**Hotel delivery robot**

**Who needs it**
- Hotels with lifts and few night staff. It takes one order at a time from the front desk to a guest's room.
- Volume: 1,000 a year.

**Size and load**
- Fits a 560 mm circle; at most 1,050 mm high and 65 kg empty.
- One closed cargo bay, 30 litres or more, 25 kg payload.

**Travel**
- Carpet and hard floors, 1 m/s or faster.
- Ramps of 1 in 12, door sills of 12 mm, lift gaps of 30 mm.
- Loaded emergency stop within 0.6 m from top speed.
- Must see people and descending stairs.

**The guest's side**
- The bay opens by itself within 3 s, pressing no harder than 20 N at its moving edge.
- Locked, it resists a 300 N pull. Open, it bears a 100 N lean without damage.
- Half a litre spilt in the bay must not reach the electrics.

**Power**
- Eight hours per charge at 105 W average; recharged within 6 hours.
- Uses our existing dock: 10 A for a 25.9 V pack, through two contacts centred 123 and 153 mm above the floor.

**Safety and service**
- Emergency stop to ISO 13850; no single electrical fault may defeat it.
- With a flat battery, staff can still push the robot away and take out the goods.
- One person changes the battery on site with hand tools.

**Making it**
- We assemble and test in house. Regular suppliers cover machining, casting, sheet metal, plastics, extrusion, springs, rubber, coatings, circuit boards and wiring.

**Design reasoning**

**What the corridor demands**

At the mass limit the robot and its load weigh 90 kg. A 1 in 12 ramp then takes 90 × 9.81 / 12 = 74 N, and rolling at 2% adds 18 N. With 200 mm wheels that is 4.6 N m at each of two driven wheels.

Energy is 105 W × 8 h = 840 Wh. A 25.9 V pack of 35 Ah would hold 906 Wh new, but only 725 once aged to 80%. One of 42 Ah holds 1,088 Wh, and then still 870.

The sill is harder. A 75 mm castor against a 12 mm edge needs about 1.1 times its own load as push. The front castors carry some 140 N each when loaded, and two tyres at 145 N and a friction of 0.6 grip with only 174 N. The robot therefore takes sills with a run, at 0.5 m/s, and the drive wheels must stay on the floor.

**Three choices that set the layout**

| Choice | Option | Result |
|---|---|---|
| Wheels | Two driven, four castors, all rigid | A 12 mm sill under the front castors lifts the driven wheels 12 × 176 / 298 = 7 mm. Lost |
| | Sprung driven wheels | Tyre load stays what the spring gives; payload adds no grip. Lost |
| | Rockers, each with a driven wheel and a front castor | Each side shares its load, whatever the payload. **Chosen** |
| Drive | Inline gear motors | Only 83 mm lies between wheel and strapped battery. Lost |
| | Motors in the wheel hubs | **Chosen** |
| Bay | Drawer | Pulled out 315 mm, 25 kg hangs 230 mm ahead of the rocker pivots: 56 N m, against about 41 N m that hold the body down. Lost |
| | Top lid | The guest reaches 440 mm down, and the screen loses its place. Lost |
| | Front door | **Chosen** |

The axles lie on the drum's centre line, so the robot turns within its own circle. A 10 mm steel chassis and the battery sit low. Pillars, two 4 mm decks, four uprights and a top plate carry the bay, and the covers hang on this frame.

The lidar stands at the front of a 27 mm slot. The neck behind it is a V, which leaves about 270° free. Two cliff sensors look through the slot at the floor 0.5 m ahead of the castors; a third watches the rear.

**Rockers and nodding**

The wheel sits 72 mm behind the pivot and the castor stem 76 mm ahead. Rubber buffers end the swing near ±6.8°, or 8.5 mm at the wheel.

The price is that the body can nod about the pivots. They sit high, at 130 mm, which shortens the lever of the body's inertia. A strut in each rocker's tail adds 18 mm × 1.65 N/mm = 30 N of preload after a 1 mm gap.

**Axes: need against supply**

- **Wheels:** 4.6 N m needed on the ramp; the hub motors give 7 continuous and 18 peak. At 690°/s they reach 1.2 m/s.
- **Brakes:** 6 N m each, spring-applied, gives 120 N at the floor. The ramp pulls with 74 N.
- **Brake release:** a twist-lock knob moves 25 mm and turns both 80 mm levers 18° through Bowden cables, without current.
- **Door:** a worm gear motor drives it by crank and link. A slip hub set to 1.5 N m limits the door to 1.6–1.8 N m over its swing, or 5.5 N at the edge, 330 mm out.
- **Lock:** that slip hub would let anyone pull the door open, so a separate bolt holds it. A 300 N pull puts 306 N on a bolt rated for 500 N.

**Hinge under a leaning guest**

A 100 N lean plus the door's 22 N rests on the lower arm. Its 17 × 6 mm neck twists under 122 N × 72 mm = 8.8 N m. That is about 55 MPa of shear, where S355 yields near 200. The upper arm carries none of this weight, and is 4 mm thick.

**Making 1,000 a year**

| Pieces | Material | Process and what it asks |
|---|---|---|
| Drum, hatch, slot tray, collar, sill, shells, door, rear panel, pods, liner | ABS | Moulded; 3 mm main walls, draft, ribs |
| Cap, camera hood | PC-ABS | Moulded; cross holes in the cap drilled |
| Band lenses, bezel | Opal PC | Moulded |
| Pod lenses, badge; cargo lip | Acrylic; ABS | Laser-cut flat |
| Chassis, castor plates, two decks | Steel S235 | Laser-cut, tapped, powder coated |
| Brackets, battery tray | Steel S235 | Laser-cut, bent, zinc plated |
| Hinge arms, keeper | Steel S355 | Same; cold-forming grade for tight bends |
| Pillars, posts, door stops | 11SMnPb30 | Turned from bar |
| Hinge rod; pivot pins | C45; stainless 303 | Turned |
| Rockers, axle caps, pivot brackets | Aluminium 6061-T6 | Milled; bores and threads in few settings |
| Top plate | Aluminium 6061-T6 | Laser-cut, tapped |
| Uprights | Aluminium 6063-T6 | Extruded, sawn |
| Door plate, grip rails, bumper bands | Aluminium 5052-H32 | Laser-cut; rails bent, bands bent and rolled |
| Door crank | Stainless 304 | Laser-cut, reamed |
| Door link, contact carrier; strut plungers | Acetal | Laser-cut; turned |
| Charging strips | Brass | Laser-cut, nickel plated |
| Strut springs | Spring steel | Coiled |
| Pads, deck kerb | Foam | Die-cut |
| Two boards | FR4 | Etched, reflowed |

**Bought units**

Hub motors with brakes, castors, battery, servo drive, computer, lidar, cameras, screen, door motor, slip hub, lock and buttons are bought.

**Wiring and the stop circuit**

One trunk climbs the right rear upright with power, CAN and both stop channels. Motor leads have a slack loop at each rocker. The door's light is fed along the upper hinge arm.

The stop button has two contacts. Each has its own relay and its own switch in the brakes' return, so either alone cuts the motors and applies the brakes without software.

**Keeping liquid in its place**

A 25 mm lip runs across the bay's mouth and holds about 1.9 litres on the level. Nose down on a 1 in 12 ramp it holds about 0.8, where 14 mm would hold only 0.3. The liner's rear screws lie 10 mm above the lip's edge, so a driver reaches them over it. A foam kerb surrounds the deck's opening. Water in the collar drains through two slots outside the neck.

**Assembly and service**

1. Chassis with pillars, rockers, wheels and castors.
2. Drive, charging contacts and battery.
3. Middle deck with lidar, computer and power board.
4. Drum, bumper bands, slot tray and collar.
5. Upper frame, trunk, side shells and liner.
6. Door, hinge rod and lock.
7. Rear panel, cap, screen and battery hatch.

The battery leaves through the front hatch: two M4 screws under plugs, its connectors, then two M6 screws in its tray. The liner comes out to reach the fuses.

**Check against the brief**

| Target | Verdict |
|---|---|
| 560 mm circle; 1,050 mm high | Met: 504 over the bumper bands, 953 over the screen |
| 65 kg empty | To be tested: 55 kg estimated, and up to 65 with ballast; weigh the first robot with it |
| 30 litres | Met: 38 |
| 25 kg payload | To be tested; drive and brakes are sized for it |
| 1 m/s; 1 in 12 ramp | Met on hard floors: 1.0 m/s of a possible 1.2; 4.6 of 7 N m, and 92 of the tyres' 174 N of grip. Carpet is to be tested: on the ramp, 7 N m leave (140 − 74) / 883 = 7% for rolling |
| 12 mm sill | To be tested; estimated good for 15 mm forwards at 0.5 m/s, before ballast loads the rear castors |
| 30 mm gap | To be tested: a castor dips 3 mm, which a run carries it over; from a stop, both front castors need 0.44 × 280 = 123 N, and the rear ones, once ballast brings the whole to 90 kg, 0.44 × (883 − 290 − 280) = 138 N, both within the tyres' 174 N |
| Stop in 0.6 m | To be tested: the controller holds it to 1.0 m/s, from which 90 kg, with 0.1 s for the brakes to bite, stops in 0.48 m; from 1.2 m/s it would take 0.66. Down a 1 in 12 ramp the brakes alone would take over 1 m from 1.0 m/s, so the controller holds it to 0.6 from the ramp's head. It gains 0.08 m/s while they bite, and 90 kg stops in 0.064 + 0.68² / (2 × 0.51) = 0.52 m. Slowing shifts load from the tyres to the front castors: whether the tyres still grip for the brakes' 120 N has to be worked out first |
| People and stairs | Missed: the lidar isn't safety-rated, and the cliff sensors look 0.5 m ahead where they need 0.7. With both mended it is still to be tested, also with a person lying on the floor, below the 0.3 m at which the scanner looks |
| Opens in 3 s; 20 N | Met: 97° of crank at 50°/s and 0.1 s for the bolt make 2.0 s, or about 2.3 with starts and stops; 5.5 N |
| 300 N pull; 100 N lean | To be tested: bolt and lower arm suffice by the figures above; keeper, door plate and lock hanger are unproved, and a lean at the open door's edge takes 100 N × 363 mm = 36 of the 41 N m that hold the body down, and the door's own 22 N, swung 0.1 m forward, 2 more |
| 0.5 litre spill | Met standing level, with 1.9 held, and nose down on a 1 in 12 ramp, with about 0.8. The lip holds less in a hard stop; the deck kerb must keep off the rest: to be tested |
| 8 h | Met: 10.4 h with a new pack, and 8.3 h with an aged one at 80% capacity. That takes cells of 3 Ah: those of 2.5 would make 35 Ah, and give 6.9 h when aged |
| 6 h recharge | To be tested: 42 Ah / 7.7 A = 5.5 h, then the taper |
| Existing dock | Met: strips at 123 and 153 mm |
| ISO 13850, single fault | Two channels; to be assessed, together with the release button's transistor: the circuit must be shown to apply the brakes even if that one shorts |
| Flat battery | Met on a level floor: knob frees the brakes; a cord behind the rear panel draws the bolt, after four screws. Pushing it up a ramp or over a sill is to be tested, as a high push nods the body |
| Battery change | Met: four screws |
| 1,000 a year | Processes suit it; not costed |

Weak spots that must go:

- A forward push at the rear buttons starts a nod at about 41 N m / 0.765 m = 54 N. A blow on the stop button, or a child on the open door, can exceed the 41 N m and tip the robot: ballast low at the rear must raise it, and how far, within the 10 kg left, has to be worked out and tested.
- The bumper has no stroke and protects only at a creep of 0.08 m/s; above that the robot relies on lidar and cameras. A safety-rated scanner in a larger seat and slot must replace the lidar and stop the wheels itself by two channels, but leave the door its power, or it would stay shut before a waiting guest. The scanner is blind behind, so the controller holds reversing to that creep.
- The cliff sensors' 0.5 m barely covers a stop on the brakes alone, so the controller brakes with the motors too. Even from 1.0 m/s, 90 kg with 0.1 s to bite takes 0.48 m: the sensors must look 0.7 m ahead, through a redrawn opening. They then look down at about 26°, not 35°, and the deck and the collar's rim stand in their view: how the sensors must sit, and how far both openings must reach, has to be worked out.

One that stays open:

- Reversing over a 10 mm sill needs a friction of at least 0.7 when empty, and at least 1.1 with 10 kg of ballast over the rear castors, as the thrust itself relieves the tyres: the robot must then turn and take the sill forwards. Whether it may ever have to back over one is a question for the buyer, not answered yet; if so, larger rear castors have to be worked out.

The model that follows doesn't yet have the ballast, the safety-rated scanner or the cliff sensors' longer view. Each of them holds up its release.

design.py (build123d, millimetres) builds the pieces and their assembly, and ends with product, the parts list, where each made piece names the folder of its shop programs. Its other words: bodies: what moves as one, the first standing still; joins: how the copies of a body hold; joints: a tree, each at 0 in the pose drawn; after: joints that move first; holds_by: the pair that keeps a setting, or hand, or load; flexible: thin and springy; stops: copies that meet at the end of a range; loops: pins that close a linkage; couples: gears, screws, belts and cables; followers: pushed along until they touch; rolls: how it runs on the floor; springs: their two ends; cables: drawn only; order: each copy with the way it comes from, and how far; show: about six seconds of the product at work; along: threaded on before the wire is fixed; in_place: wound, tied or threaded where it sits; carries: the load of its use; yearly: how many are made in a year; spec: the ratings, loads, sizes and flows of such a product; turn: leaves its place by turning; drives: what moves each axis; tools: tool points with their payload; harnesses: wires and cables with their ends, holds and runs, cut to length. Part 1 of 4:

FILE: design.py
"""Hotel delivery robot: two braked hub motors on rockers, four castors, and one cargo bay behind a motor-driven door. The front is -y."""
import functools
import math

from build123d import *


YEARLY = 1000
WALL = 3  # of the large covers
SEAM = 0.8  # between fixed covers
COVE, THIN_COVE, ROOT_COVE = WALL / 2, 1.2, 0.8  # inside corners of full walls and of thin ones, and the roots of bosses and kerbs
LAND = 0.6  # where a moulded wall runs out
RIB_H, RIB_TIP, RIB_TAPER, TONGUE_L, TONGUE_PLAY = 7, 1.2, 2.5, 7, 0.4  # ribs inside the covers, and the tongues that back a neighbour

# Drum, lidar slot and collar
DRUM_R, DRUM_TOP_R = 250, 245
SKIRT_Z, SKIRT_TUCK, CREASE_Z, DRUM_Z = 34, 2, 242, 286
BUMPER_Z, BUMPER_H, BUMPER_T, BUMPER_ARC = 43, 14, 0.8, 177
BUMPER_BREAK = 0.2  # of its outer edges
HOOK_FLAT, HOOK_L, HOOK_NOTCH = 3, 6, 2.8  # each end of a band hooks behind the edge of its drum half
GROOVE_R, RIBBON_T, RIBBON_SOCKET = 249, 2, 7  # the band rides on a ribbon switch
DRUM_RIB_Z = (150, 176)  # front half, rear half
HATCH_W, HATCH_Z, HATCH_R, HATCH_SCREW_X = 174, 104, 12, 77
HATCH_SEAT_Y, HATCH_LEDGE, HATCH_LEDGE_Z, HATCH_HOOK_X = -221, 6, (120, 200), 40
HATCH_WELL_D, PLUG_L = 8.6, 6
SLOT_Z, COLLAR_Z, COLLAR_TOP, COLLAR_R = 292, 319, 340, 237.5
NECK_R, NECK_TIP_Y, NECK_ANGLE, NECK_COVE = 235, -156, 48, 5
NECK_FLANGE = 24
DRAIN_ANGLE, DRAIN_R, DRAIN_SLOT = 13, 217, (24, 8)  # the collar's flat floor drains into the lidar slot, so far ahead of each side
UPSTAND_T, UPSTAND_NOTCH, LIDAR_KERB_H = 1.8, (22, 4.5), 2  # walls that keep water from the openings in collar and tray
VENT_X, VENT_Z = 78, 210

# Body sections: height, half width, depth in front, depth behind, fullness (2 is round, 6 nearly square)
BAND_Z, BAND_H = 631, 27
FOOT = (334, 232.5, 232.5, 232.5, 2)
WAIST = (186, 175, 195, 5)  # depth behind
SHOULDER = (900, 200, 178, 195, 6.5)
BODY_ROWS = [FOOT, (BAND_Z - BAND_H / 2, *WAIST), (BAND_Z + BAND_H / 2, *WAIST), SHOULDER]
RING_POINTS = 56
CHANNEL = 5  # depth of the light channel
TAPE = 0.1  # bond line of lenses, strips and sensors
SPLIT_X = 147  # seams of the side shells
SHELL_RIB_Z, REAR_RIB_Z, DOOR_RIB_Z = (410, 555, 680, 830), (440, 580, 705, 800), (400, 515, 680)
DOOR_X, DOOR_GAP = 164, 2.5
DOOR_OUTLINE = [(89, 353, 60), (DOOR_X, 363, 11), (DOOR_X, 841, 8), (66, 860, 6), (58, 845, 8), (47, 840, 8), (12, 848, 40)]  # x, z, corner radius
BEZEL_OUTLINE = [(12, -28, 25), (55, -13, 2), (55, 13, 2), (12, 28, 25)]
BADGE_OUTLINE = [(9, -17, 25), (39, -7, 6), (39, 7, 6), (9, 17, 25)]
BEZEL_Y, POCKET_Y = -179, -169

# Cap, camera hood and pods
CAP_FRONT_Y, CAP_EDGE_Z, CAP_EDGE_SLOPE = -178, 869, 0.14
CAP_FRONT_Z, CAP_DRAFT, CAP_PATCHES, CAP_EDGE_R = 908, 1, 20, 2
APRON_H, APRON_LEAN = 24, 4  # the mould shuts beside the apron's edges, so they lean
RIDGE, CAP_CORNER = (117, 110, 952), (202, 100, 936)
CAP_REAR = (130, 195, 939)
SCREEN_Y, GLASS, SCREEN_BODY = 48, (206, 116, 2), (162, 96, 16)
MIC_HOLES = [(-48, -80), (-16, -80), (16, -80), (48, -80), (0, -28)]
HOOD_Z, HOOD_W, HOOD_TOP_W, HOOD_H, HOOD_OUT, HOOD_FACE = 863, 158, 140, 44, 34, 18
HOOD_BLEND = [(LAND, 3.1), (2.5, 1.3), (7, 0)]  # out from the cap, flare of each side
SLIT_W, SLIT_H = 102, 7.6
HOOD_WALL, SLIT_WAIST = 2, 2.5 - LAND
HOOD_SCREWS, HOOD_CABLE_Z = [(-56, 28), (56, 28)], 14
POD_X, POD_Y, POD_W, POD_Z = 240, 5, 100, 756
POD_TOP, POD_KNEE, POD_SLOPE, POD_BLEND = 890, 846, 0.18, 6
GRIP_X, GRIP_Z, GRIP_R = (209, 235.8), (759, 826), 5
GRIP_FLOOR, GRIP_BEVEL = 24, (3, 6)  # the slot's floor ends in a bevel (along, down) before it meets the pod's round foot
POD_LENS_Z, POD_LENS = 869, (74, 24)
GRIP_RAIL_Z, GRIP_RAIL_W, POD_PAD_X = 783, 40, 188  # a rail ties each pod to the frame
POD_SCREWS = [(POD_Y + y, GRIP_RAIL_Z + z) for z in (-10, 10) for y in (-22, 22)]  # y, z

# Frame
CHASSIS_Z, CHASSIS_T, CHASSIS_R = 94, 10, 242
DECK_T, PLATE_T = 4, 3
PILLAR_D, PILLAR_L, NECK_PILLAR_L, UPRIGHT_L, UPRIGHT_W = 16, 135, 87, 528, 20
CHASSIS_TOP = CHASSIS_Z + CHASSIS_T
MID_Z = CHASSIS_TOP + PILLAR_L
MID_TOP = MID_Z + DECK_T
DECK_Z = MID_TOP + NECK_PILLAR_L
DECK_TOP = DECK_Z + DECK_T
HEAD_Z = DECK_TOP + UPRIGHT_L
HEAD_TOP = HEAD_Z + DECK_T
MID_R, DECK_R = 238, 231


def both(*points):
    """Each point on the left, then on the right."""
    return [(side * x, *rest) for x, *rest in points for side in (-1, 1)]


PILLARS = both((158, -150), (135, 165))
NECK_PILLARS = both((80, -25), (128, 135))
UPRIGHT_X, UPRIGHT_Y = 160, (-45, 115)
UPRIGHTS = both(*[(UPRIGHT_X, y) for y in UPRIGHT_Y])
SHELL_SCREW_Z, GRIP_SCREW_Z = (DECK_TOP + 150, HEAD_Z - 150), (GRIP_RAIL_Z - 12, GRIP_RAIL_Z + 12)
DRUM_TOP_TABS, DRUM_LOW_TABS = both((124, 189), (217, 72)), both((42, 227), (196, 121))
TAB_W, TAB_LAND = 18, 6
COLLAR_SCREWS = both((72, -72), (160, 153))
SILL_SCREWS = both((100, -185))
CAP_POSTS, CAP_POST_D, CAP_POST_L = both((94, 4), (94, 92)), 10, 44
BRACKET_T, BRACKET_HOLE, BRACKET_FOOT = 2, 34, [(-7, 14), (7, 14)]  # small angle bracket
BAY_BRACKET_HOLE, BAY_BRACKET_X = 82, 70  # the liner's rear screws lie higher than its lip, in a driver's reach and out of a spill
CLINCH_HOLE = 5.4  # for a clinch nut M4
REAR_SEAT_Y, REAR_SCREW_X = 183, 112
BUTTON_Z, BUTTON_X = 895, 50
CONTACT_Y, CONTACT_Z, CONTACT_PITCH, CARRIER, STRIP = 230, CHASSIS_TOP + BRACKET_HOLE, 30, (136, 56, 5), (100, 12, 5)
CARRIER_SCREW_X, STRIP_SCREW_X, SLEEVE_D = 58, 30, 6  # the terminals are clamped through brass sleeves, not through the carrier

# Cargo bay
BAY_X, BAY_Z, BAY_Y, BAY_DRAFT = 145, (378, 826), (-146, 172), 1
BAY_FRONT_X, BEARER_X, BEARER_Y, BEARER_W, BEARER_FEET = (-38, 115), 72, 4, 28, both((86, -7), (86, 7))
LIP_H, LIP_T = 25, 5
DECK_OPENING, KERB_W = [(63, -68, 6), (63, 138, 6), (48, 146, 12), (48, 203, 6)], 6
DOOR_PLATE_Y, DOOR_PLATE_X, DOOR_PLATE_Z, DOOR_PLATE_T = -159, 125, (362, 838), 3
DOOR_PLATE_BACK = DOOR_PLATE_Y + DOOR_PLATE_T
DOOR_SCREWS = both((115, 440), (115, 590), (115, 780))
DOOR_BUMPERS = [(80, 369), (80, 831)]

# Wheels and suspension
TRACK, WHEEL_D, WHEEL_W = 370, 200, 50
AXLE_Z, AXLE_D, AXLE_FLAT, AXLE_END_X = WHEEL_D / 2, 16, 6.5, 101
BRAKE_D, BRAKE_L = 100, 23
LEVER_X, LEVER_R, LEVER_T, LEVER_LEAN, LEVER_SWING = 150, 80, 3, 35, 18  # each brake's hand release
KNOB_Y, KNOB_Z, KNOB_STROKE, KNOB_SLEEVE_L = 222, MID_Z - BRACKET_HOLE, 25, 40  # one knob in the rear drum pulls both levers, and a quarter turn locks it
KNOB_WINDOW, KNOB_THREAD, KNOB_FEET = (70, 42), 12, both((28, 14))
ARM_X, ARM_W, ARM_TOP = 119, 34, 146
PIVOT_Y, PIVOT_Z, PIVOT_D = -72, 130, 16  # high, so that slowing presses the front castors down and leaves the body level
BUFFER_D, BUFFER_H, BUFFER_TIP, BUFFER_STUD = 25, 10, 21, 18
BUFFER_SEATS = [(-165, 126), (48, 129)]  # y, z: the wheel stays on the floor with its castor 20 higher or lower
# A preloaded strut in each rocker's tail holds the body against nodding: 30 N, rising by 1.65 N/mm. On a level floor it stands just clear, and takes no load off the tyre
STRUT_Y, STRUT_GAP, STRUT_TRAVEL, STRUT_D, STRUT_GUIDE = 80, 1, 21, 12, 22
STRUT_FOOT_D, STRUT_FOOT_H, STRUT_SOLE_D, STRUT_CONE, STRUT_COLLAR_D = 22, 4, 8, 1, 16
SPRING_WIRE, SPRING_D, SPRING_COILS, SPRING_FREE, SPRING_L = 1.6, 20, 6.5, 57, 39
SPRING_Z = CHASSIS_TOP + STRUT_GAP + STRUT_FOOT_H
TAIL_TOP = SPRING_Z + SPRING_L + STRUT_GUIDE
CLAMP_SCREWS = [(x, y) for x in (-9, 9) for y in (-16, 16)]
CLAMP_H = 16
FORK_T, FORK_W, FORK_FLOOR, FORK_H, FORK_THREAD, FORK_SCREWS = 13, 28, 6, 40, 12, both((25, -7), (25, 7))
PIVOT_PLAY, BUSH_FLANGE = 0.3, 1
CASTORS = both((72, -148), (80, 150))
CASTOR_D, CASTOR_W, CASTOR_H, CASTOR_TREAD, CASTOR_TRAIL = 75, 62, 87, 21.5, 26
NOSE_Y, NOSE_SCREWS = (-134, -96), both((9, -126), (9, -104))  # where the castor plate lies under the arm

# Door hinge and drive
HINGE, HINGE_D, DOOR_SWING = (-166, -105), 8, 90
HINGE_ARM_Z, HINGE_ARM_T = (366, 834), (6, 4)  # the lower arm carries the door, and whoever leans on it
NECK_RADII, LEG_ANGLE, TAB_X, TAB_H = (64, 80), 20, (46, 104), 38
TAB_HOLES, TAB_HOLE_Z = (56, 92), 28
POST_L, POST_THREAD, POST_BORE, ROD_POINT, ROD_FLAG_L = HINGE_ARM_Z[0] - BUSH_FLANGE - DECK_TOP, 15, 14, 5, 16
DOOR_LIFT, ROD_GROOVE, ROD_GROOVE_W = 0.8, 6, 0.75  # a clip DIN 6799 over the lower arm stops a lifted door short of the switches
ROCKER, LINK_L, CRANK_L, CRANK_AT = 45, 166, 42, (-66, 31)
LINK_Z, LINK_T, LINK_PIN_L = HINGE_ARM_Z[1] + HINGE_ARM_T[1], 5, 6
CRANK_Z, CRANK_T = LINK_Z + LINK_PIN_L, 4
SLIP_D, SLIP_SPIGOT, SLIP_TORQUE = 25, 14, 1.5  # N m: a hand that forces the door slips the hub, and spares the worm gear
FLAG_R, FLAG_W = 26, 10
SWITCH_R, SWITCH_GAP, SWITCH_LAP = 21, 2, 1  # at each end of the swing, an edge of the upper arm has passed a switch's axis by the lap
DOOR_STOP_D, DOOR_STOP_L, DOOR_STOP_R = 12, 45, 34
LOCK_X, LOCK_Y, LOCK_SIZE, LOCK_BASE, LOCK_HOLES = 150, -118, (42, 54, 18), 2.5, both((17, 12), (17, 42))
BOLT, BOLT_STROKE, BOLT_CATCH, BOLT_PLAY = 10, 10, 7, 1.2
KEEPER_X, KEEPER_Z, KEEPER_W, KEEPER_HOLES = (90, 155), 720, 40, [(114, -12), (114, 12)]
KEEPER_T, KEEPER_LAND, KEEPER_RAMP = 4, 6, 20
LOCK_Z = KEEPER_Z + KEEPER_W / 2 - BOLT_CATCH + BOLT_STROKE
HANGER_Y, HANGER_W, HANGER_FEET = -113, 54, [(-13, -21), (-13, 21)]
CORD_Z, CORD_END = 845, (139, 152)  # the release cord runs over the bay, to a ring behind the rear panel
MOTOR_HOLES, MOTOR_THREAD = [(x, y) for x in (-35, 13) for y in (-15, 15)], 6

# Electrics
BATTERY_VOLTS = 25.9
BATTERY, BATTERY_Y = (144, 192, 116), -22
PAD, PAD_T, PAD_SQUEEZE, PAD_X = (44, 24), 6, 2, 46
TRAY_T, TRAY_WALL_H, TRAY_TONGUE_W, TRAY_LUG = 2.5, 35, 40, (40, 26)
TRAY_SCREWS, TRAY_STUDS, STUD_D, STUD_L = both((10, -124)), both((10, 104)), 5.5, 3
STRAP_Y, STRAP_W, STRAP_T, STRAP_SLOT_Z = 45, 25, 1, (14, 18)
LIDAR_Y, LIDAR_W, LIDAR_Z, LIDAR_BASE_H = -190, 60, 261, 35
LIDAR_HOLES, LIDAR_FEET = both((18, -18), (18, 18)), both((45, -15), (45, 15))
CLIFF_HOLES, CLIFF_SOCKET = [(0, -14), (0, 14)], (0, 10, 8.5)
CLIFF_R, CLIFF_SPLAY, CLIFF_DIP, CLIFF_FEET = 182, 18, 35, [(-16, -9), (-16, 9)]  # two sensors look out of the lidar slot, at the floor 0.5 m ahead of the castors
REAR_CLIFF_Y = 214  # 90 ahead of the castors in reverse, which is limited to 0.08 m/s
DOCK_CAMERA_Y, DOCK_CAMERA_SIZE, DOCK_CAMERA_HOLES = 230, (50, 24, 20), both((31, -5))
DRIVE_AT, DRIVE_SIZE, DRIVE_HOLES = (0, 138), (150, 97, 31), both((70, -30), (70, 30))
COMPUTER_AT, COMPUTER_SIZE, COMPUTER_HOLES = (-10, 140), (120, 100, 42), both((30, -56), (30, 56))
POWER_BOARD_AT, POWER_BOARD, POWER_HOLES = (0, 0), (124, 130), both((57, -60), (57, 60))  # wholly under the deck's opening
HEAD_BOARD_AT, HEAD_BOARD, HEAD_HOLES = (35, -60), (100, 76), both((45, -33), (45, 33))
BOARD_T, BOARD_R, BOARD_HOLE, STANDOFF_L = 1.6, 3, 3.4, 10
SPEAKER_AT, SPEAKER_HOLES = (0, 135), both((21, -21), (21, 21))
GROMMET_HOLE, GROMMET_BORE = 30, 24
MID_GROMMETS = both((105, 20), (105, -130))
TRUNK_AT = (158, 80)
HEAD_GROMMETS = [TRUNK_AT, *both((158, -10)), (0, 84)]
TIE_BRIDGES = {  # x, y, and the direction of the bundle
    "chassis": both((84, 72, 90)),
    "middle": [(-86, -98, 60), (105, -22, 90), (-88, 160, 265), (-97, 70, 265), (130, -146, 148), (104, -88, 110), (90, 68, 125), (-127, -18, 60), (127, -18, 120), (113, 58, 265)],
    "deck": [(-8, -80, 90), (0, -166, 90)],
    "head": [(130, 35, 240), (108, -103, 240), (-30, 60, 280), (-70, -80, 0), (-110, -28, 340), (132, -68, 225), (30, 70, 270), (-105, -55, 330), (96, -124, 160)],
}


# ---------------------------------------------------------------- features
CUT, COMMON = Mode.SUBTRACT, Mode.INTERSECT
LOW = (Align.CENTER, Align.CENTER, Align.MIN)
UP, DOWN, LEFT, RIGHT, FRONT, BACK = (0, 0, 1), (0, 0, -1), (-1, 0, 0), (1, 0, 0), (0, -1, 0), (0, 1, 0)
FAR = 300  # beyond any cover


def tan(degrees):
    return math.tan(math.radians(degrees))


def polar(radius, degrees, centre=(0, 0)):
    return (centre[0] + radius * math.cos(math.radians(degrees)), centre[1] + radius * math.sin(math.radians(degrees)))


def boss(at, way, d, length, draft=0.0, mode=Mode.ADD):
    """A round boss that starts with diameter d, and widens by its draft."""
    plane = Plane(at, z_dir=way)
    add(Solid.make_cone(d / 2, d / 2 + length * tan(draft), length, plane) if draft else Solid.make_cylinder(d / 2, length, plane), mode=mode)


def hole(at, way, d, depth, draft=0.0):
    boss(at, way, d, depth, draft, CUT)


def pilot(at, way, d, depth, mode=CUT):
    """The cored hole of a tapping screw."""
    boss(at, way, d + 0.1, depth, -0.6, mode)


def web(at, way, across, width, length, spread=0):
    """A rib that thickens by its draft along the way, and spreads by an angle at each edge."""
    plane = Plane(at, x_dir=across, z_dir=way)
    add(Solid.make_loft([Wire.make_rect(width + 2 * far * tan(spread), RIB_TIP + 2 * far * tan(0.6), plane.offset(far)) for far in (0, length)], ruled=True))


def gussets(at, way, d, length):
    for across in (Vector(UP), Vector(UP).cross(Vector(way))):
        web(Vector(at) + way, way, across, d - 1, length - 1, 22)


def block(x, y, z, mode=Mode.ADD):
    add(Solid.make_box(x[1] - x[0], y[1] - y[0], z[1] - z[0], Plane((x[0], y[0], z[0]))), mode=mode)


def coved(wall, bodies, radius):
    """A wall with bodies that stand on it, rounded at their roots."""
    with BuildPart() as part:
        add(wall)
        add(bodies)
        fillet(part.edges(Select.NEW), radius)
    return part.part


def circles(d, points):
    """Holes in a sketch."""
    with Locations(*points):
        Circle(d / 2, mode=CUT)


def outline(corners, grow=0.0):
    """A face from corners (u, v) or (u, v, radius)."""
    with BuildSketch() as sketch:
        Polygon(*[c[:2] for c in corners], align=None)
        for u, v, radius in (c for c in corners if len(c) == 3):
            fillet(sketch.vertices().sort_by_distance((u, v, 0))[0], radius)
        if grow:
            offset(amount=grow)
    face = sketch.sketch.face()
    return face if face.normal_at().Z > 0 else -face


def symmetric(half):
    return [*half, *[(-u, *rest) for u, *rest in reversed(half)]]


def prism(face, plane, start, end):
    """A tool body: the face drawn on the plane, between two distances along its normal."""
    return Solid.extrude(plane.offset(start) * face, plane.z_dir * (end - start))


def turned(corners):
    """A body of revolution about Z, from corners (r, z) or (r, z, radius)."""
    with BuildPart() as part:
        revolve(Plane.XZ * outline(corners), Axis.Z)
    return part.part


def frustum(w, h, r, plane, length, draft):
    """A rounded rectangle on the plane that narrows by its draft along the normal."""
    less = length * tan(draft)
    with BuildPart() as part:
        with BuildSketch(plane):
            RectangleRounded(w, h, r)
        with BuildSketch(plane.offset(length)):
            RectangleRounded(w - 2 * less, h - 2 * less, r - less)
        loft(ruled=True)
    return part.part


def mirrored(piece, plane=Plane.YZ):
    with BuildPart() as part:
        add(piece)
        mirror(about=plane, mode=Mode.REPLACE)
    return part.part


# ---------------------------------------------------------------- skin
def row_point(row, k, inset):
    """Point k of a body section, counted from the middle of the back."""
    z, half, front, rear, n = row
    u, v = math.sin(2 * math.pi * k / RING_POINTS), math.cos(2 * math.pi * k / RING_POINTS)
    size, depth = (abs(u) ** n + abs(v) ** n) ** (-1 / n), rear if v > 0 else front
    normal = Vector(math.copysign(abs(u) ** (n - 1), u) / half, math.copysign(abs(v) ** (n - 1), v) / depth).normalized()
    return Vector(half * u * size, depth * v * size, z) - normal * inset


def skin_point(k, z, inset=0.0):
    """The skin runs straight from each section to the next."""
    low, high = next(((a, b) for a, b in zip(BODY_ROWS, BODY_ROWS[1:]) if z <= b[0]), BODY_ROWS[-2:])
    a, b = row_point(low, k, inset), row_point(high, k, inset)
    return a + (b - a) * ((z - a.Z) / (b.Z - a.Z))


def skin_y(x, z, side=-1, inset=0.0):
    """Depth of the skin at x and z, in front (-1) or behind (1)."""
    near, far = (RING_POINTS / 2 if side < 0 else 0), RING_POINTS / 4
    for _ in range(30):
        k = (near + far) / 2
        near, far = (k, far) if skin_point(k, z, inset).X < abs(x) else (near, k)
    return skin_point(k, z, inset).Y


def ring(points):
    """A closed curve through a section's points, which starts on the left flank."""
    points = points[-RING_POINTS // 4:] + points[:-RING_POINTS // 4]
    return Wire([Edge.make_spline([*points, points[0]], [(points[1] - points[-1]) / 2] * 2, parameters=list(range(RING_POINTS + 1)), scale=False)])


def skin_loft(levels):
    """A body through levels (z, depth under the skin)."""
    return Solid.make_loft([ring([skin_point(k, z, inset) for k in range(RING_POINTS)]) for z, inset in levels], ruled=True)


@functools.cache
def skin(inset=0.0, channel=False):
    """The waisted body at a depth under its skin, with or without the light channel."""
    low, high = BAND_Z - BAND_H / 2, BAND_Z + BAND_H / 2
    waist = [(low, inset), (high, inset)]
    if channel:
        waist = [(low - inset, inset), (low - inset + 0.5, inset + CHANNEL), (high + inset - 0.5, inset + CHANNEL), (high + inset, inset)]
    return skin_loft([(DECK_TOP - 6 - inset, inset), *waist, (RIDGE[2] + inset, inset)])


def rib_section(z):
    """A level rib, as points (z, depth under the skin)."""
    tip, deep = RIB_TIP / 2, WALL + RIB_H
    root = tip + deep * tan(RIB_TAPER)
    return [(z - root, 0), (z - tip, deep), (z + tip, deep), (z + root, 0)]


def skin_rib(z):
    return skin_loft([(z - 3, WALL - 1), (z + 3, WALL - 1)]) - skin_loft([(z - 4, 0), *rib_section(z), (z + 4, 0)])


def door_prism(grow=0.0):
    return prism(outline(symmetric(DOOR_OUTLINE), grow), Plane.XZ, 0, FAR)


def door_edge(land, side):
    """What lies behind (1) or in front of (-1) the door's edge plus a land: the door slides past the shell there, and round its upper corner."""
    heights = [DOOR_OUTLINE[1][1] + 6, 420, 480, 550, BAND_Z - BAND_H / 2, BAND_Z + BAND_H / 2, 710, 780, DOOR_OUTLINE[2][1] - 4]
    line = [(skin_y(DOOR_X, z) + land, z) for z in heights]
    reach = 40 * side
    low, high = ([(skin_y(DOOR_X - less, z + way * rise) + land, z + way * rise) for less, rise in ((1.5, 2), (6, 5), (6, 9))] for z, way in ((heights[0], -1), (heights[-1], 1)))
    line = [*reversed(low), *line, *high] if side > 0 else [*line, *high[:2]]
    return prism(outline([*line, (line[-1][0] + reach, line[-1][1]), (line[0][0] + reach, line[0][1])]), Plane.YZ, -FAR, FAR)


def cap_edge(lift=0.0):
    """The sloping seam under the cap."""
    return Plane((0, CAP_FRONT_Y, CAP_EDGE_Z + lift), x_dir=RIGHT, z_dir=(0, -CAP_EDGE_SLOPE, 1))


def apron_prism(grow=0.0):
    """The cap's apron over the door, seen from the front."""
    x, z = SPLIT_X - SEAM / 2 + grow, CAP_EDGE_Z - APRON_H
    return prism(outline(symmetric([(x + rise * tan(APRON_LEAN), z + rise) for rise in (-9, 2 * APRON_H)])), Plane.XZ, 0, FAR)


def facet(a, b, c):
    normal = (Vector(b) - Vector(a)).cross(Vector(c) - Vector(a))
    return Plane(a, z_dir=normal if normal.Z > 0 else -normal)


def on_top(y, depth=0.0):
    """The plane of the cap's sloping top, with its origin at y."""
    slope = (RIDGE[2] - CAP_FRONT_Z) / (RIDGE[1] - CAP_FRONT_Y)
    return Plane((0, y, CAP_FRONT_Z + slope * (y - CAP_FRONT_Y)), x_dir=RIGHT, z_dir=(0, -slope, 1)).offset(-depth)


@functools.cache
def cap_body(inset=0.0):
    """The cap rises from the seam with its draft, to a sloping top with five facets round it."""
    seam = [CAP_EDGE_Z + CAP_EDGE_SLOPE * (skin_point(k, SHOULDER[0]).Y - CAP_FRONT_Y) for k in range(RING_POINTS)]
    rings = [ring([skin_point(k, z, inset + (level - z) * tan(CAP_DRAFT)) + Vector(0, 0, level - z) for k, z in enumerate(seam)]) for level in (BAY_Z[1] - inset, RIDGE[2] + 2)]
    facets = [on_top(0), facet(*both(RIDGE), CAP_REAR)]
    for front, ridge, corner, rear in zip(both((172, CAP_FRONT_Y, CAP_FRONT_Z)), both(RIDGE), both(CAP_CORNER), both(CAP_REAR)):
        facets += [facet(front, ridge, corner), facet(ridge, corner, rear)]
    with BuildPart() as part:
        add(Solid.make_loft([Wire([wire.edge().trim(k / CAP_PATCHES, (k + 1) / CAP_PATCHES) for k in range(CAP_PATCHES)]) for wire in rings], ruled=True))
        for plane in facets:
            split(bisect_by=plane.offset(-inset), keep=Keep.BOTTOM)
        if inset in (0, WALL):
            fillet([e for e in part.edges() if min((e @ 0).Z, (e @ 1).Z) > SHOULDER[0]], COVE if inset else CAP_EDGE_R)
    return part.part


@functools.cache
def drum_body(inset=0.0):
    """The drum, tucked in at the skirt and tapered above its crease."""
    r, top = DRUM_R - inset, DRUM_TOP_R - inset
    wall = [(r - SKIRT_TUCK, SKIRT_Z), (r, BUMPER_Z - 2), (r, CREASE_Z), (top, DRUM_Z)]
    if inset:
        wall = [(r - SKIRT_TUCK, SKIRT_Z - 5), *wall, (top, DRUM_Z + 5)]
    return turned([(0, wall[0][1]), *wall, (0, wall[-1][1])])


def hatch_prism(grow=0.0):
    return prism(outline(symmetric([(HATCH_W / 2, HATCH_Z, HATCH_R), (HATCH_W / 2, SLOT_Z + 5)]), grow), Plane.XZ, 0, FAR)


def neck_outline(inset):
    """A V behind the lidar, round at the back."""
    tip = NECK_TIP_Y + inset / math.sin(math.radians(NECK_ANGLE))
    with BuildSketch() as sketch:
        Circle(NECK_R - inset)
        Polygon((0, tip), (2 * FAR * tan(NECK_ANGLE), tip + 2 * FAR), (-2 * FAR * tan(NECK_ANGLE), tip + 2 * FAR), align=None, mode=COMMON)
        fillet(sketch.vertices(), NECK_FLANGE + 6 - inset)
    return sketch.sketch.face()


def neck_body(inset):
    with BuildPart() as part:
        loft([Plane.XY.offset(SLOT_Z - 1 - inset) * neck_outline(inset), Plane.XY.offset(COLLAR_Z - inset) * neck_outline(inset + 2)], ruled=True)
    return part.part


def flank(depth=0.0):
    """The flat of the side shell that carries a pod."""
    low, high = skin_point(RING_POINTS / 4, POD_Z), skin_point(RING_POINTS / 4, POD_TOP)
    return Plane(low, x_dir=BACK, z_dir=(high.Z - low.Z, 0, low.X - high.X)).offset(-depth)


def pod_roof(depth=0.0):
    return facet((SHOULDER[1], POD_Y, POD_TOP), (POD_X, POD_Y, POD_KNEE), (POD_X, POD_Y + 100, POD_KNEE + 100 * POD_SLOPE)).offset(-depth)


def pod_body(inset=0.0):
    """A U seen from the side, which flares and blends into the shell, and has a sloping roof."""
    with BuildPart() as part:
        for x, flare in ((POD_X - 60 - inset, 3 - inset), (POD_X - inset, -inset)):
            with BuildSketch(Plane.YZ.offset(x)):
                with Locations((POD_Y, POD_Z + 130)):
                    SlotOverall(260 + 2 * flare, POD_W + 2 * flare, rotation=90)
        loft(ruled=True)
        split(bisect_by=pod_roof(inset), keep=Keep.BOTTOM)
        if inset < 2:
            fillet([e for e in part.edges() if e.center().X > POD_X - 3 or e.center().Z > POD_KNEE], 3 - inset)
        if not inset:
            add(prism(outline(symmetric([(FAR, -FAR), (FAR, FAR)])), flank(1), -30, 0))
            fillet(part.faces().filter_by(lambda face: face.inner_wires())[0].inner_wires()[0].edges(), POD_BLEND)
            split(bisect_by=flank(-LAND))
            extrude(part.faces().filter_by(flank())[0], amount=LAND + 0.5, dir=LEFT)
    return part.part


def grip_slot(side):
    """Its front (-1) or rear (1) half, which widens from the middle by its draft."""
    with BuildPart() as part:
        for out, drop in ((0, 0), (GRIP_FLOOR / 2, 0), (GRIP_FLOOR / 2 + GRIP_BEVEL[0], GRIP_BEVEL[1]), (POD_W, GRIP_BEVEL[1])):
            more = out * tan(0.6)
            with BuildSketch(Plane.XZ.offset(-POD_Y - side * out)):
                with Locations((sum(GRIP_X) / 2, (sum(GRIP_Z) - drop) / 2)):
                    RectangleRounded(GRIP_X[1] - GRIP_X[0] + 2 * more, GRIP_Z[1] - GRIP_Z[0] + drop + 2 * more, GRIP_R + more)
        loft(ruled=True)
    return part.part


def pod_window(grow=0.0):
    w, h = POD_LENS[0] / 2, POD_LENS[1] / 2
    corners = [(POD_Y + u, POD_LENS_Z + v + u * POD_SLOPE, 3) for u, v in ((-w, -h), (w, -h), (w, h), (-w, h))]
    return prism(outline(corners, grow), Plane.YZ, POD_X - 50, POD_X + 10)


def hood_face(depth=0.0):
    """The hood's front, which looks down at 45 degrees."""
    return Plane((0, HOOD_FACE / 2 - HOOD_OUT, HOOD_FACE / 2), x_dir=RIGHT, z_dir=(0, -1, -1)).offset(-depth)


def hood_section(out, flare, inset):
    back = [(HOOD_W / 2 - inset, inset, 4 - inset), (HOOD_TOP_W / 2 - inset, HOOD_H - 1.25 * inset, 17 - inset)]
    front = [(HOOD_W / 2 - 3 - inset, 1 + inset, 4 - inset), (HOOD_W / 2 - 6.5 - inset, HOOD_FACE - 1.25 * inset, 13 - inset)]
    corners = [Vector(a) + (Vector(b) - Vector(a)) * (out / HOOD_OUT) + Vector(flare, 0, flare) for a, b in zip(back, front)]
    return Plane.XZ.offset(out) * outline(symmetric([tuple(corner) for corner in corners]))


def hood_body(inset=0.0):
    """An arch that falls toward the front, and whose sides blend into the cap. The origin is the middle of its lower edge on the cap."""
    with BuildPart() as part:
        loft([hood_section(out, 0, inset) for out in (HOOD_BLEND[-1][0], HOOD_OUT)], ruled=True)
        split(bisect_by=hood_face(inset + 0.5), keep=Keep.BOTTOM)
        if inset == HOOD_WALL:
            fillet(part.faces().sort_by(Axis((0, 0, 0), hood_face().z_dir))[-1].edges(), THIN_COVE)
        blend = [hood_section(out, flare * (1 - inset / 6), inset) for out, flare in HOOD_BLEND]
        loft(blend)
        extrude(blend[0], amount=LAND, dir=BACK)
    return part.part


def hood_slit():
    """It opens downward, clear of the camera's view, and flares both ways from a waist in the wall, which leaves its edges blunt."""
    with BuildPart() as part:
        for past in (1, 0, -3):
            with BuildSketch(hood_face(SLIT_WAIST + past)):
                with Locations((0, -1.75 - 0.6 * past)):
                    SlotOverall(SLIT_W - 1 + abs(past), SLIT_H + 1.25 * abs(past))
        loft(ruled=True)
    return part.part


HOOD_AT = Pos(0, skin_y(0, CAP_EDGE_Z), CAP_EDGE_Z) * Rot(-CAP_DRAFT, 0, 0) * Pos(0, -TAPE, HOOD_Z - CAP_EDGE_Z)


def sill_body(inset=0.0):
    top = [(x, z - DOOR_GAP - inset) for x, z, _ in DOOR_OUTLINE[:2]]
    end, back = SPLIT_X - SEAM / 2 - inset, BAY_Y[0] - 1 - inset
    with BuildPart() as part:
        add(skin_loft([(DECK_TOP - inset, inset), (DECK_TOP + 40, inset)]))
        add(prism(outline(symmetric([(DOOR_X, DECK_Z - 5), top[1], top[0]])), Plane.XZ, 0, FAR), mode=COMMON)
        add(frustum(2 * end, 200, max(5 - inset, 2 * COVE), Plane((0, back - 100, DECK_Z - 1)), 45, 1), mode=COMMON)
        if inset == WALL:
            fillet([e for e in part.edges() if e.center().Z > DECK_TOP], COVE)
    return part.part


def bay_body(inset=0.0):
    mouth = Plane((0, BAY_Y[0] - inset, sum(BAY_Z) / 2), x_dir=RIGHT, z_dir=BACK)
    with BuildPart() as part:
        add(frustum(2 * (BAY_X - inset), BAY_Z[1] - BAY_Z[0] - 2 * inset, 26 - inset, mouth, BAY_Y[1] - BAY_Y[0], BAY_DRAFT))
        fillet(part.edges().group_by(Axis.Y)[-1], 10 - inset)
    return part.part


# ---------------------------------------------------------------- covers
DRUM_TABS = [(DRUM_TOP_TABS, MID_Z), (DRUM_LOW_TABS, CHASSIS_Z)]


def drum_half(rib_z):
    """The front half of the drum, with the bumper's groove and the tabs that lie under the frame's plates: each half comes off by screws from below."""
    with BuildPart() as part:
        for tabs, z in DRUM_TABS:
            for x, y in tabs:
                root = Plane((x, -DRUM_R, z - WALL / 2), x_dir=RIGHT, z_dir=BACK)
                more = (DRUM_R - y - TAB_LAND) * tan(0.6)
                add(frustum(TAB_W + 2 * more, WALL + 2 * more, 0.5 + more, root, DRUM_R - y + 8, 0.6))
        add(drum_body(WALL / 2), mode=COMMON)
        add(drum_body() - drum_body(WALL))
        fillet(part.edges(Select.NEW), THIN_COVE)
        add(turned([(DRUM_R - depth, z) for z, depth in rib_section(rib_z)]) & drum_body(WALL / 2))
        add(turned([(GROOVE_R, BUMPER_Z - 0.2), (FAR, BUMPER_Z - 5), (FAR, BUMPER_Z + BUMPER_H + 5), (GROOVE_R, BUMPER_Z + BUMPER_H + 0.2)]), mode=CUT)
        hole((0, -DRUM_R, BUMPER_Z + BUMPER_H / 2), BACK, 9, WALL + 1)
        split(bisect_by=Plane.XZ.offset(SEAM / 2))
        add(frustum(2 * FAR, BUMPER_H + 1.6, 0.5, Plane((0, 0, BUMPER_Z + BUMPER_H / 2), x_dir=RIGHT, z_dir=FRONT), HOOK_NOTCH, 3), mode=CUT)
        for at in both((DRUM_R - WALL - TONGUE_PLAY - 2.5, TONGUE_L, rib_z)):
            web(at, FRONT, RIGHT, 4.8, TONGUE_L + 3, 0.6)
    return part.part


def drum_holes():
    """Drilled after moulding."""
    return [((x, -y, z - WALL), UP) for tabs, z in DRUM_TABS for x, y in tabs]


def hatch_ledges(grow=0.0):
    """They back the hatch at each side."""
    w, h = 2 * HATCH_LEDGE - 3 + 2 * grow, HATCH_LEDGE_Z[1] - HATCH_LEDGE_Z[0] + 2 * grow
    return [frustum(w, h, 2 + grow, Plane(at, x_dir=RIGHT, z_dir=FRONT), 20, -3) for at in both((HATCH_W / 2 - 1, HATCH_SEAT_Y, sum(HATCH_LEDGE_Z) / 2))]


def make_front_drum(drilled=True):
    with BuildPart() as part:
        add(drum_half(DRUM_RIB_Z[0]))
        add(hatch_prism(SEAM), mode=CUT)
        for ledge in hatch_ledges():
            add((ledge & drum_body(WALL / 2)) - drum_body(2 * WALL - 0.5) - (hatch_prism(SEAM) - drum_body(WALL + 0.2)))
        for at, way in drum_holes() if drilled else []:
            hole(at, way, 5, WALL)
    return part.part


def rear_windows(grow=0.0):
    """Round the charging strips, and round the brake knob."""
    windows = [(CARRIER[0] + 2, CARRIER[1] + 2, CONTACT_Y, CONTACT_Z), (*KNOB_WINDOW, KNOB_Y, KNOB_Z)]
    return [frustum(w + 2 * grow, h + 2 * grow, 7 + grow, Plane((0, -y - 1, z), x_dir=RIGHT, z_dir=FRONT), 30, -2) for w, h, y, z in windows]


def make_rear_drum(drilled=True):
    """Drawn as the front half and fitted turned round, with vents, and windows for the charging strips, the brake knob and the docking camera."""
    with BuildPart() as part:
        add(coved(drum_half(DRUM_RIB_Z[1]), [shroud & drum_body(WALL / 2) for shroud in rear_windows(2.5)], COVE))
        add(rear_windows(), mode=CUT)
        with BuildSketch(Plane.XZ.offset(200)):
            with Locations(*both((VENT_X, VENT_Z))):
                with GridLocations(10, 0, 7, 1):
                    SlotOverall(36, 4, rotation=90)
            with Locations((0, MID_TOP + DOCK_CAMERA_SIZE[2] / 2)):
                SlotOverall(DOCK_CAMERA_SIZE[0] - 4, DOCK_CAMERA_SIZE[2] - 4)
        extrude(amount=60, mode=CUT)
        for at, way in drum_holes() if drilled else []:
            hole(at, way, 5, WALL)
    return part.part


def hatch_hooks(grow=0.0):
    """They reach behind the drum under the hatch."""
    return [frustum(20 + 2 * grow, 12 + 2 * grow, 2 + grow, Plane(at, x_dir=RIGHT, z_dir=FRONT), 30, -3) for at in both((HATCH_HOOK_X, 15 - DRUM_R, HATCH_Z - 1))]


HATCH_SEATS = both((HATCH_SCREW_X, HATCH_SEAT_Y, MID_TOP + BRACKET_HOLE))


def make_battery_hatch():
    with BuildPart() as part:
        for at in HATCH_SEATS:
            boss(at, FRONT, 13, 25, 1)
        add(drum_body(WALL / 2), mode=COMMON)
        add((drum_body() - drum_body(WALL)) & hatch_prism())
        for hook in hatch_hooks():
            add((hook & drum_body(WALL / 2)) - drum_body(2 * WALL - 0.5) - (drum_body() - drum_body(WALL + 0.2) - hatch_prism()))
        split(bisect_by=Plane.XY.offset(DRUM_Z - SEAM), keep=Keep.BOTTOM)
        for x, y, z in HATCH_SEATS:
            hole((x, y - WALL, z), FRONT, HATCH_WELL_D, 25, 1)
            hole((x, y, z), FRONT, 4.5, WALL)
    return part.part


def bumper_arc(radius, thickness, edge_break=0.0):
    with BuildPart() as part:
        with BuildSketch(Plane.XZ):
            with Locations((radius, 0)):
                Rectangle(thickness, BUMPER_H, align=Align.MIN)
            if edge_break:
                chamfer(vertices().group_by(Axis.X)[-1], edge_break)
        revolve(axis=Axis.Z, revolution_arc=BUMPER_ARC)
    return part.part


BAND_R = GROOVE_R + RIBBON_T + 2 * TAPE


def make_bumper_band():
    """It is sprung over its drum half: a graze loads its hooks, and not the tape."""
    t, mid = BUMPER_T, BAND_R + BUMPER_T / 2
    hook = Pos(0, 0, BUMPER_H / 2) * Rot(90, 0, 0) * folded([(mid, 0), (mid, HOOK_FLAT + 1.5 * t), (BAND_R + t - HOOK_L, HOOK_FLAT + 1.5 * t)], t, BUMPER_H)
    with BuildPart() as part:
        add(bumper_arc(BAND_R, t, BUMPER_BREAK))
        add(hook)
        add(mirrored(hook, Plane.XZ), rotation=(0, 0, BUMPER_ARC))
    return part.part


def tray_disc(inset=0.0):
    r = DRUM_TOP_R - inset
    top = SLOT_Z - inset
    return turned([(0, DRUM_Z - inset), (r, DRUM_Z - inset), (r - 0.6, top, 5 - inset / 2), (0, top)])


def tray_body(inset=0.0):
    """The neck blends into the floor of the slot."""
    with BuildPart() as part:
        add(tray_disc(inset))
        add(neck_body(inset))
        floor = part.faces().filter_by(Plane.XY).sort_by(Axis.Z)[-2]
        fillet(floor.inner_wires()[0].edges(), NECK_COVE + inset)
        if inset == WALL:
            fillet(part.faces().sort_by(Axis.Z)[-1].edges(), COVE)
    return part.part


def lidar_opening(grow=0.0):
    return frustum(LIDAR_W + 3 + 2 * grow, LIDAR_W + 3 + 2 * grow, 9 + grow, Plane((0, LIDAR_Y, SLOT_Z - WALL)), WALL + LIDAR_KERB_H, 2 if grow else -2)


def make_slot_tray():
    """Floor and back wall of the lidar slot."""
    with BuildPart() as part:
        add(coved(tray_body(), [lidar_opening(UPSTAND_T)], ROOT_COVE))
        add(tray_body(WALL), mode=CUT)
        add(prism(neck_outline(NECK_FLANGE), Plane.XY, SLOT_Z, DECK_Z), mode=CUT)
        add(lidar_opening(), mode=CUT)
        for x, y in COLLAR_SCREWS:
            boss((x, y, COLLAR_Z - 21), UP, 8.6, 19, 0.5)
            fillet(part.edges(Select.NEW), ROOT_COVE)
            pilot((x, y, COLLAR_Z), DOWN, 3.4, 19)
    return part.part


def collar_dish(inset=0.0):
    r = COLLAR_R - inset
    return turned([(0, COLLAR_Z + inset), (r - 0.5, COLLAR_Z + inset, 7 - inset), (r, COLLAR_TOP + inset), (0, COLLAR_TOP + inset)])


def make_collar():
    """What runs down the body gathers in it, and leaves by two slots outside the neck. An upstand round its opening reaches the deck, and keeps it off the electrics."""
    floor = COLLAR_Z + WALL
    with BuildPart() as part:
        add(collar_dish())
        chamfer(part.edges().sort_by(Axis.Z)[-1], 1)
        fillet(part.edges().filter_by(GeomType.CIRCLE).sort_by(Axis.Z)[-2:], 1)
        add(collar_dish(WALL), mode=CUT)
        for inset, lean, mode in ((NECK_FLANGE - UPSTAND_T, 0.15, Mode.ADD), (NECK_FLANGE, -0.15, CUT)):
            loft([Plane.XY.offset(floor) * neck_outline(inset), Plane.XY.offset(DECK_Z) * neck_outline(inset + lean)], ruled=True, mode=mode)
        add(prism(neck_outline(NECK_FLANGE), Plane.XY, SLOT_Z, floor), mode=CUT)
        for x, y in COLLAR_SCREWS:
            boss((x, y, DECK_Z), DOWN, 10, DECK_Z - COLLAR_Z - 1, 1)
            hole((x, y, COLLAR_Z), UP, 5, 20, 1)
        fillet([e for root in part.faces().filter_by(Plane.XY).group_by(Axis.Z)[1][0].inner_wires() for e in root.edges()], THIN_COVE)
        add(frustum(UPSTAND_NOTCH[0], 40, 1, Plane((0, NECK_TIP_Y + NECK_FLANGE, DECK_Z), x_dir=RIGHT, z_dir=DOWN), UPSTAND_NOTCH[1], 3), mode=CUT)  # for the cliff sensors' wires
        for angle in (-DRAIN_ANGLE, 180 + DRAIN_ANGLE):
            add(Rot(0, 0, angle) * frustum(*DRAIN_SLOT, 3, Plane((DRAIN_R, 0, COLLAR_Z)), 8, 1), mode=CUT)
        with BuildSketch(Plane.XY.offset(COLLAR_Z)):  # the cliff sensors look through its floor
            with Locations(*[at * Pos(31, 0) for at in CLIFF_PLACES]):
                RectangleRounded(31, 16, 5)
        extrude(amount=WALL, mode=CUT)
    return part.part


def make_sill():
    with BuildPart() as part:
        add(sill_body())
        add(sill_body(WALL), mode=CUT)
        for x, y in SILL_SCREWS:
            boss((x, y, DECK_TOP), UP, 7.5, 16.5, 0.5)
            fillet(part.edges(Select.NEW), ROOT_COVE)
            pilot((x, y, DECK_TOP), UP, 2.8, 14)
    return part.part


SHELL_WIRE_HOLES = [(20, BAND_Z), (12, 874)]  # y, z
POD_GATE_X = 192.4
SHELL_GATE = Vector(SPLIT_X - TONGUE_L, skin_y(SPLIT_X, BAND_Z + 30, 1, WALL) - TONGUE_PLAY - WALL / 2, BAND_Z + 30)  # the end of a flat tongue


@functools.cache
def make_right_shell():
    bosses = [(UPRIGHT_X + UPRIGHT_W / 2, y, z) for y in UPRIGHT_Y for z in SHELL_SCREW_Z]
    with BuildPart() as pilots:
        for at in bosses:
            pilot(at, RIGHT, 3.4, 38, Mode.ADD)
        add(skin(WALL - 0.5), mode=COMMON)
    with BuildPart() as part:
        for at in bosses:
            boss(at, RIGHT, 8.6, 60, 0.5)
            gussets(at, RIGHT, 8.6, 60)
        add(skin(WALL / 2), mode=COMMON)
        add(skin(0, True) - skin(WALL, True))
        for z in SHELL_RIB_Z:
            add(skin_rib(z))
        block((SPLIT_X + SEAM / 2, FAR), (-FAR, FAR), (DECK_TOP, RIDGE[2] - 5), COMMON)
        split(bisect_by=cap_edge(-SEAM), keep=Keep.BOTTOM)
        add(door_prism(DOOR_GAP), mode=CUT)
        add(door_edge(2.2, -1), mode=CUT)
        add(apron_prism(SEAM), mode=CUT)
        add(pilots.part, mode=CUT)
        for y, z in POD_SCREWS:
            boss((POD_PAD_X, y, z), RIGHT, 9, skin_point(RING_POINTS / 4, z, WALL / 2).X - POD_PAD_X, 2)
            hole((POD_PAD_X, y, z), RIGHT, 4.8, 10)
        for z in SHELL_RIB_Z:  # tongues behind the rear panel
            web((SPLIT_X - TONGUE_L, skin_y(SPLIT_X, z, 1, WALL) - TONGUE_PLAY - 3, z), RIGHT, BACK, 5.6, TONGUE_L + 3, 0.6)
        add(frustum(10, WALL - 0.4, 0.5, Plane(SHELL_GATE, x_dir=UP, z_dir=RIGHT), 2 * TONGUE_L, -0.6) & skin(WALL / 2))
        for y, z in SHELL_WIRE_HOLES:
            hole((UPRIGHT_X, y, z), RIGHT, 12, 60)
    return part.part


def make_left_shell():
    return mirrored(make_right_shell())


REAR_SCREWS = both((REAR_SCREW_X, REAR_SEAT_Y, DECK_TOP + BRACKET_HOLE), (REAR_SCREW_X, REAR_SEAT_Y, HEAD_Z - BRACKET_HOLE))


def make_rear_panel():
    """It comes off straight to the rear, over the collar. With holes of 16.2 for the stop, power and release buttons."""
    with BuildPart() as part:
        for at in REAR_SCREWS:
            boss(at, BACK, 13, 30, 1)
        add(skin(WALL / 2), mode=COMMON)
        add(skin() - skin(WALL))
        for z in REAR_RIB_Z:
            add(skin_rib(z))
        block((SEAM / 2 - SPLIT_X, SPLIT_X - SEAM / 2), (0, FAR), (COLLAR_TOP + SEAM, RIDGE[2] - 5), COMMON)
        split(bisect_by=cap_edge(-SEAM), keep=Keep.BOTTOM)
        for x, y, z in REAR_SCREWS:
            hole((x, y + WALL, z), BACK, 8.6, 30, 1)
            hole((x, y, z), BACK, 5, WALL)
        for x in (-BUTTON_X, 0, BUTTON_X):
            hole((x, REAR_SEAT_Y, BUTTON_Z), BACK, 16.2, 30)
    return part.part


def lozenge(grow, y0, y1, draft, cove=0.0):
    """The bezel's outline from y0 forward to y1. cove rounds its front edge, and its corners by so much more."""
    corners = symmetric([(x, z, radius + cove) for x, z, radius in BEZEL_OUTLINE])
    with BuildPart() as part:
        loft([Plane((0, y, BAND_Z), x_dir=RIGHT, z_dir=FRONT) * outline(corners, grow + (y0 - y) * tan(draft)) for y in (y0, y1)], ruled=True)
        if cove:
            fillet(part.faces().sort_by(Axis.Y)[0].edges(), cove)
    return part.part


def make_door():
    with BuildPart() as inside:
        for z in DOOR_RIB_Z:
            add(skin_rib(z))
        split(bisect_by=Plane.XZ.offset(1 - DOOR_PLATE_Y))
        for x, z in DOOR_SCREWS:
            boss((x, DOOR_PLATE_Y, z), FRONT, 7.5, 45, 0.7)
            gussets((x, DOOR_PLATE_Y, z), FRONT, 7.5, 45)
        add(skin(WALL / 2), mode=COMMON)
    with BuildPart() as part:
        add(skin(0, True) - skin(WALL, True))
        add(inside.part)
        add(door_prism(), mode=COMMON)
        add(door_edge(1, 1), mode=CUT)
        add(lozenge(WALL, POCKET_Y + WALL, BEZEL_Y, 3) & skin(WALL / 2, True))
        add(lozenge(0.3, POCKET_Y, BEZEL_Y - 3, 3), mode=CUT)
        hole((0, POCKET_Y, BAND_Z), BACK, 9, WALL)
        for x, z in DOOR_SCREWS:
            pilot((x, DOOR_PLATE_Y, z), FRONT, 2.8, DOOR_PLATE_Y - skin_y(x, z) - WALL)
    return part.part

def lens_room(more=1.0):
    """What lies behind the light band, reaching so much into its walls."""
    floor = CHANNEL - TAPE - more / 6
    half = [(10 + more, 1.5 - more), (10.5 + more, floor), (35 + more, floor)]
    return skin_loft([*[(BAND_Z - z, inset) for z, inset in reversed(half)], *[(BAND_Z + z, inset) for z, inset in half]])


@functools.cache
def lens_ring():
    """The light band's section all round: a face of 2 mm on two legs that are bonded to the channel's floor."""
    edge = BAND_H / 2 - 0.6
    outside = skin_loft([(BAND_Z - edge, 6), (BAND_Z - edge + 0.5, -0.5), (BAND_Z + edge - 0.5, -0.5), (BAND_Z + edge, 6)])
    return outside - lens_room(0)


@functools.cache
def make_right_band_lens():
    with BuildPart() as part:
        add(lens_ring())
        split(bisect_by=Plane.YZ.offset(SPLIT_X + SEAM / 2))
        add(door_prism(DOOR_GAP + 1), mode=CUT)
    return part.part


def make_left_band_lens():
    return mirrored(make_right_band_lens())


def make_door_lens():
    """One each side of the bezel."""
    with BuildPart() as part:
        add(lens_ring())
        block((BEZEL_OUTLINE[1][0] + 0.5, DOOR_X), (-FAR, skin_y(DOOR_X, BAND_Z) + 1), (DECK_Z, HEAD_Z), COMMON)
    return part.part


def bezel_notch():
    """The LED strip passes under the bezel."""
    return prism(outline([(POCKET_Y, BAND_Z - 6.5), (POCKET_Y, BAND_Z + 6.5), (POCKET_Y - 3.5, BAND_Z + 6), (POCKET_Y - 3.5, BAND_Z - 6)]), Plane.YZ, -DOOR_X, DOOR_X)


def make_badge_bezel():
    with BuildPart() as part:
        add(lozenge(0, POCKET_Y, BEZEL_Y, -2))
        add(lozenge(-1.6, POCKET_Y, BEZEL_Y + 2, -1, THIN_COVE), mode=CUT)
        block((BEZEL_OUTLINE[1][0] - 1, BEZEL_OUTLINE[1][0]), (POCKET_Y - 5.2, POCKET_Y), (BAND_Z - 2, BAND_Z + 2))  # land for the gate
        add(bezel_notch(), mode=CUT)
    return part.part


def make_badge():
    with BuildPart() as part:
        extrude(outline(symmetric(BADGE_OUTLINE)), amount=1.5)
    return part.part


def cap_holes():
    """Drilled through the front wall after moulding: the hood's screws and the camera's cable."""
    return [(HOOD_AT * Pos(x, 0, z), d) for x, z, d in [*[(*at, 4) for at in HOOD_SCREWS], (0, HOOD_CABLE_Z, 20)]]


def under_cap():
    """All below the cap's seam, but for the apron over the door."""
    with BuildPart() as part:
        block((-FAR, FAR), (-FAR, FAR), (BAY_Z[1] - 20, RIDGE[2]))
        split(bisect_by=cap_edge(), keep=Keep.BOTTOM)
        add(apron_prism(), mode=CUT)
    return part.part


def make_cap(drilled=True):
    post_top = HEAD_TOP + CAP_POST_L
    with BuildPart() as part:
        for x, y in CAP_POSTS:
            boss((x, y, post_top), UP, 13, 60, 0.7)
        add(cap_body(WALL / 2), mode=COMMON)
        add(cap_body() - cap_body(WALL))
        fillet(part.edges(Select.NEW), ROOT_COVE)
        add(under_cap(), mode=CUT)
        add(door_prism(DOOR_GAP), mode=CUT)
        for x, y in CAP_POSTS:  # for service the cap lifts off with its posts and screen; screw wells under the glass
            hole((x, y, post_top + WALL), UP, 8.6, 60, 0.7)
            hole((x, y, post_top), UP, 4.8, WALL)
        with BuildSketch(Plane.XY.offset(post_top + 5)):
            with Locations((0, SCREEN_Y + 1)):
                RectangleRounded(SCREEN_BODY[0] + 4, SCREEN_BODY[1] + 6, 4)
            with Locations(*MIC_HOLES):
                Circle(1.5)
            with Locations((SPEAKER_AT[0], SPEAKER_AT[1] + 8)):  # loudspeaker grille
                with GridLocations(7, 7, 5, 5):
                    Circle(1.5)
        extrude(amount=60, mode=CUT)
        for place, d in cap_holes() if drilled else []:
            hole((place * Pos(0, -1, 0)).position, Plane(place).y_dir, d, WALL + 2)
    return part.part


def make_camera_hood():
    with BuildPart() as part:
        for x, z in HOOD_SCREWS:
            boss((x, 0, z), FRONT, 7, HOOD_OUT, 1)
        add(hood_body(1), mode=COMMON)
        add(hood_body() - hood_body(HOOD_WALL))
        add(hood_slit(), mode=CUT)
        for x, z in HOOD_SCREWS:
            pilot((x, 0, z), FRONT, 2.8, 15)
    return part.part


def pod_room(inset=2.5, cove=THIN_COVE):
    """The pod's hollow: behind the grip slot, and under the roof."""
    with BuildPart() as part:
        add(pod_body(inset))
        x, z = GRIP_X[0] - 1 - inset, GRIP_Z[1] + 0.3 + inset
        add(prism(outline([(x, POD_Z - 20), (FAR, POD_Z - 20), (FAR, z + 1.5), (x, z, 7)]), Plane.XZ, -FAR, FAR), mode=CUT)
        if cove:
            fillet(part.edges() - part.faces().sort_by(Axis.X)[0].edges(), cove)
    return part.part


def pod_recess():
    """The lens lies in this rebate of the roof."""
    with BuildPart() as part:
        add(pod_window(0.2))
        split(bisect_by=pod_roof(1.2))
    return part.part


@functools.cache
def make_right_pod():
    with BuildPart() as part:
        for y, z in POD_SCREWS:
            boss((POD_PAD_X, y, z), RIGHT, 8.2, GRIP_X[0] - 2 - POD_PAD_X, 0.6)
        for y, z in POD_SCREWS[:2]:  # a rib through each pair of bosses
            web((POD_PAD_X, y, GRIP_RAIL_Z), RIGHT, UP, 60, GRIP_X[0] - 2 - POD_PAD_X, 22)
        add(pod_body(2), mode=COMMON)
        add(pod_body() - pod_room())
        split(bisect_by=flank())
        split(bisect_by=Plane.YZ.offset(POD_GATE_X))
        for side in (-1, 1):
            add(grip_slot(side), mode=CUT)
        add(pod_recess(), mode=CUT)
        add(pod_window(-2.5), mode=CUT)
        for y, z in POD_SCREWS:
            pilot((POD_PAD_X + 4, y, z), RIGHT, 3.4, 14)
    return part.part


def make_left_pod():
    return mirrored(make_right_pod())


POD_LENS_T = 2


def on_pod_roof(u, v):
    """A point of the window, half way down its rebate."""
    return pod_roof(0.6).intersect(Axis((0, POD_Y + u, POD_LENS_Z + v + u * POD_SLOPE), RIGHT))


POD_LENS_SEAT = Plane(on_pod_roof(0, 0), x_dir=(0, 1, POD_SLOPE), z_dir=pod_roof().z_dir).offset(-0.6)


def make_pod_lens():
    """Flat; it is turned over for the left pod."""
    w, h = POD_LENS[0] / 2 - 0.1, POD_LENS[1] / 2 - 0.4
    corners = [POD_LENS_SEAT.to_local_coords(on_pod_roof(u, v)) for u, v in ((-w, -h), (w, -h), (w, h), (-w, h))]
    with BuildPart() as part:
        extrude(outline([(corner.X, corner.Y, 4) for corner in corners]), amount=POD_LENS_T)
    return part.part


LINER_SCREWS = [(x, BAY_Y[0], DECK_TOP + BRACKET_HOLE) for x in BAY_FRONT_X] + both(*[(BAY_BRACKET_X, BAY_Y[1] - WALL, z) for z in (DECK_TOP + BAY_BRACKET_HOLE, HEAD_Z - BAY_BRACKET_HOLE)])
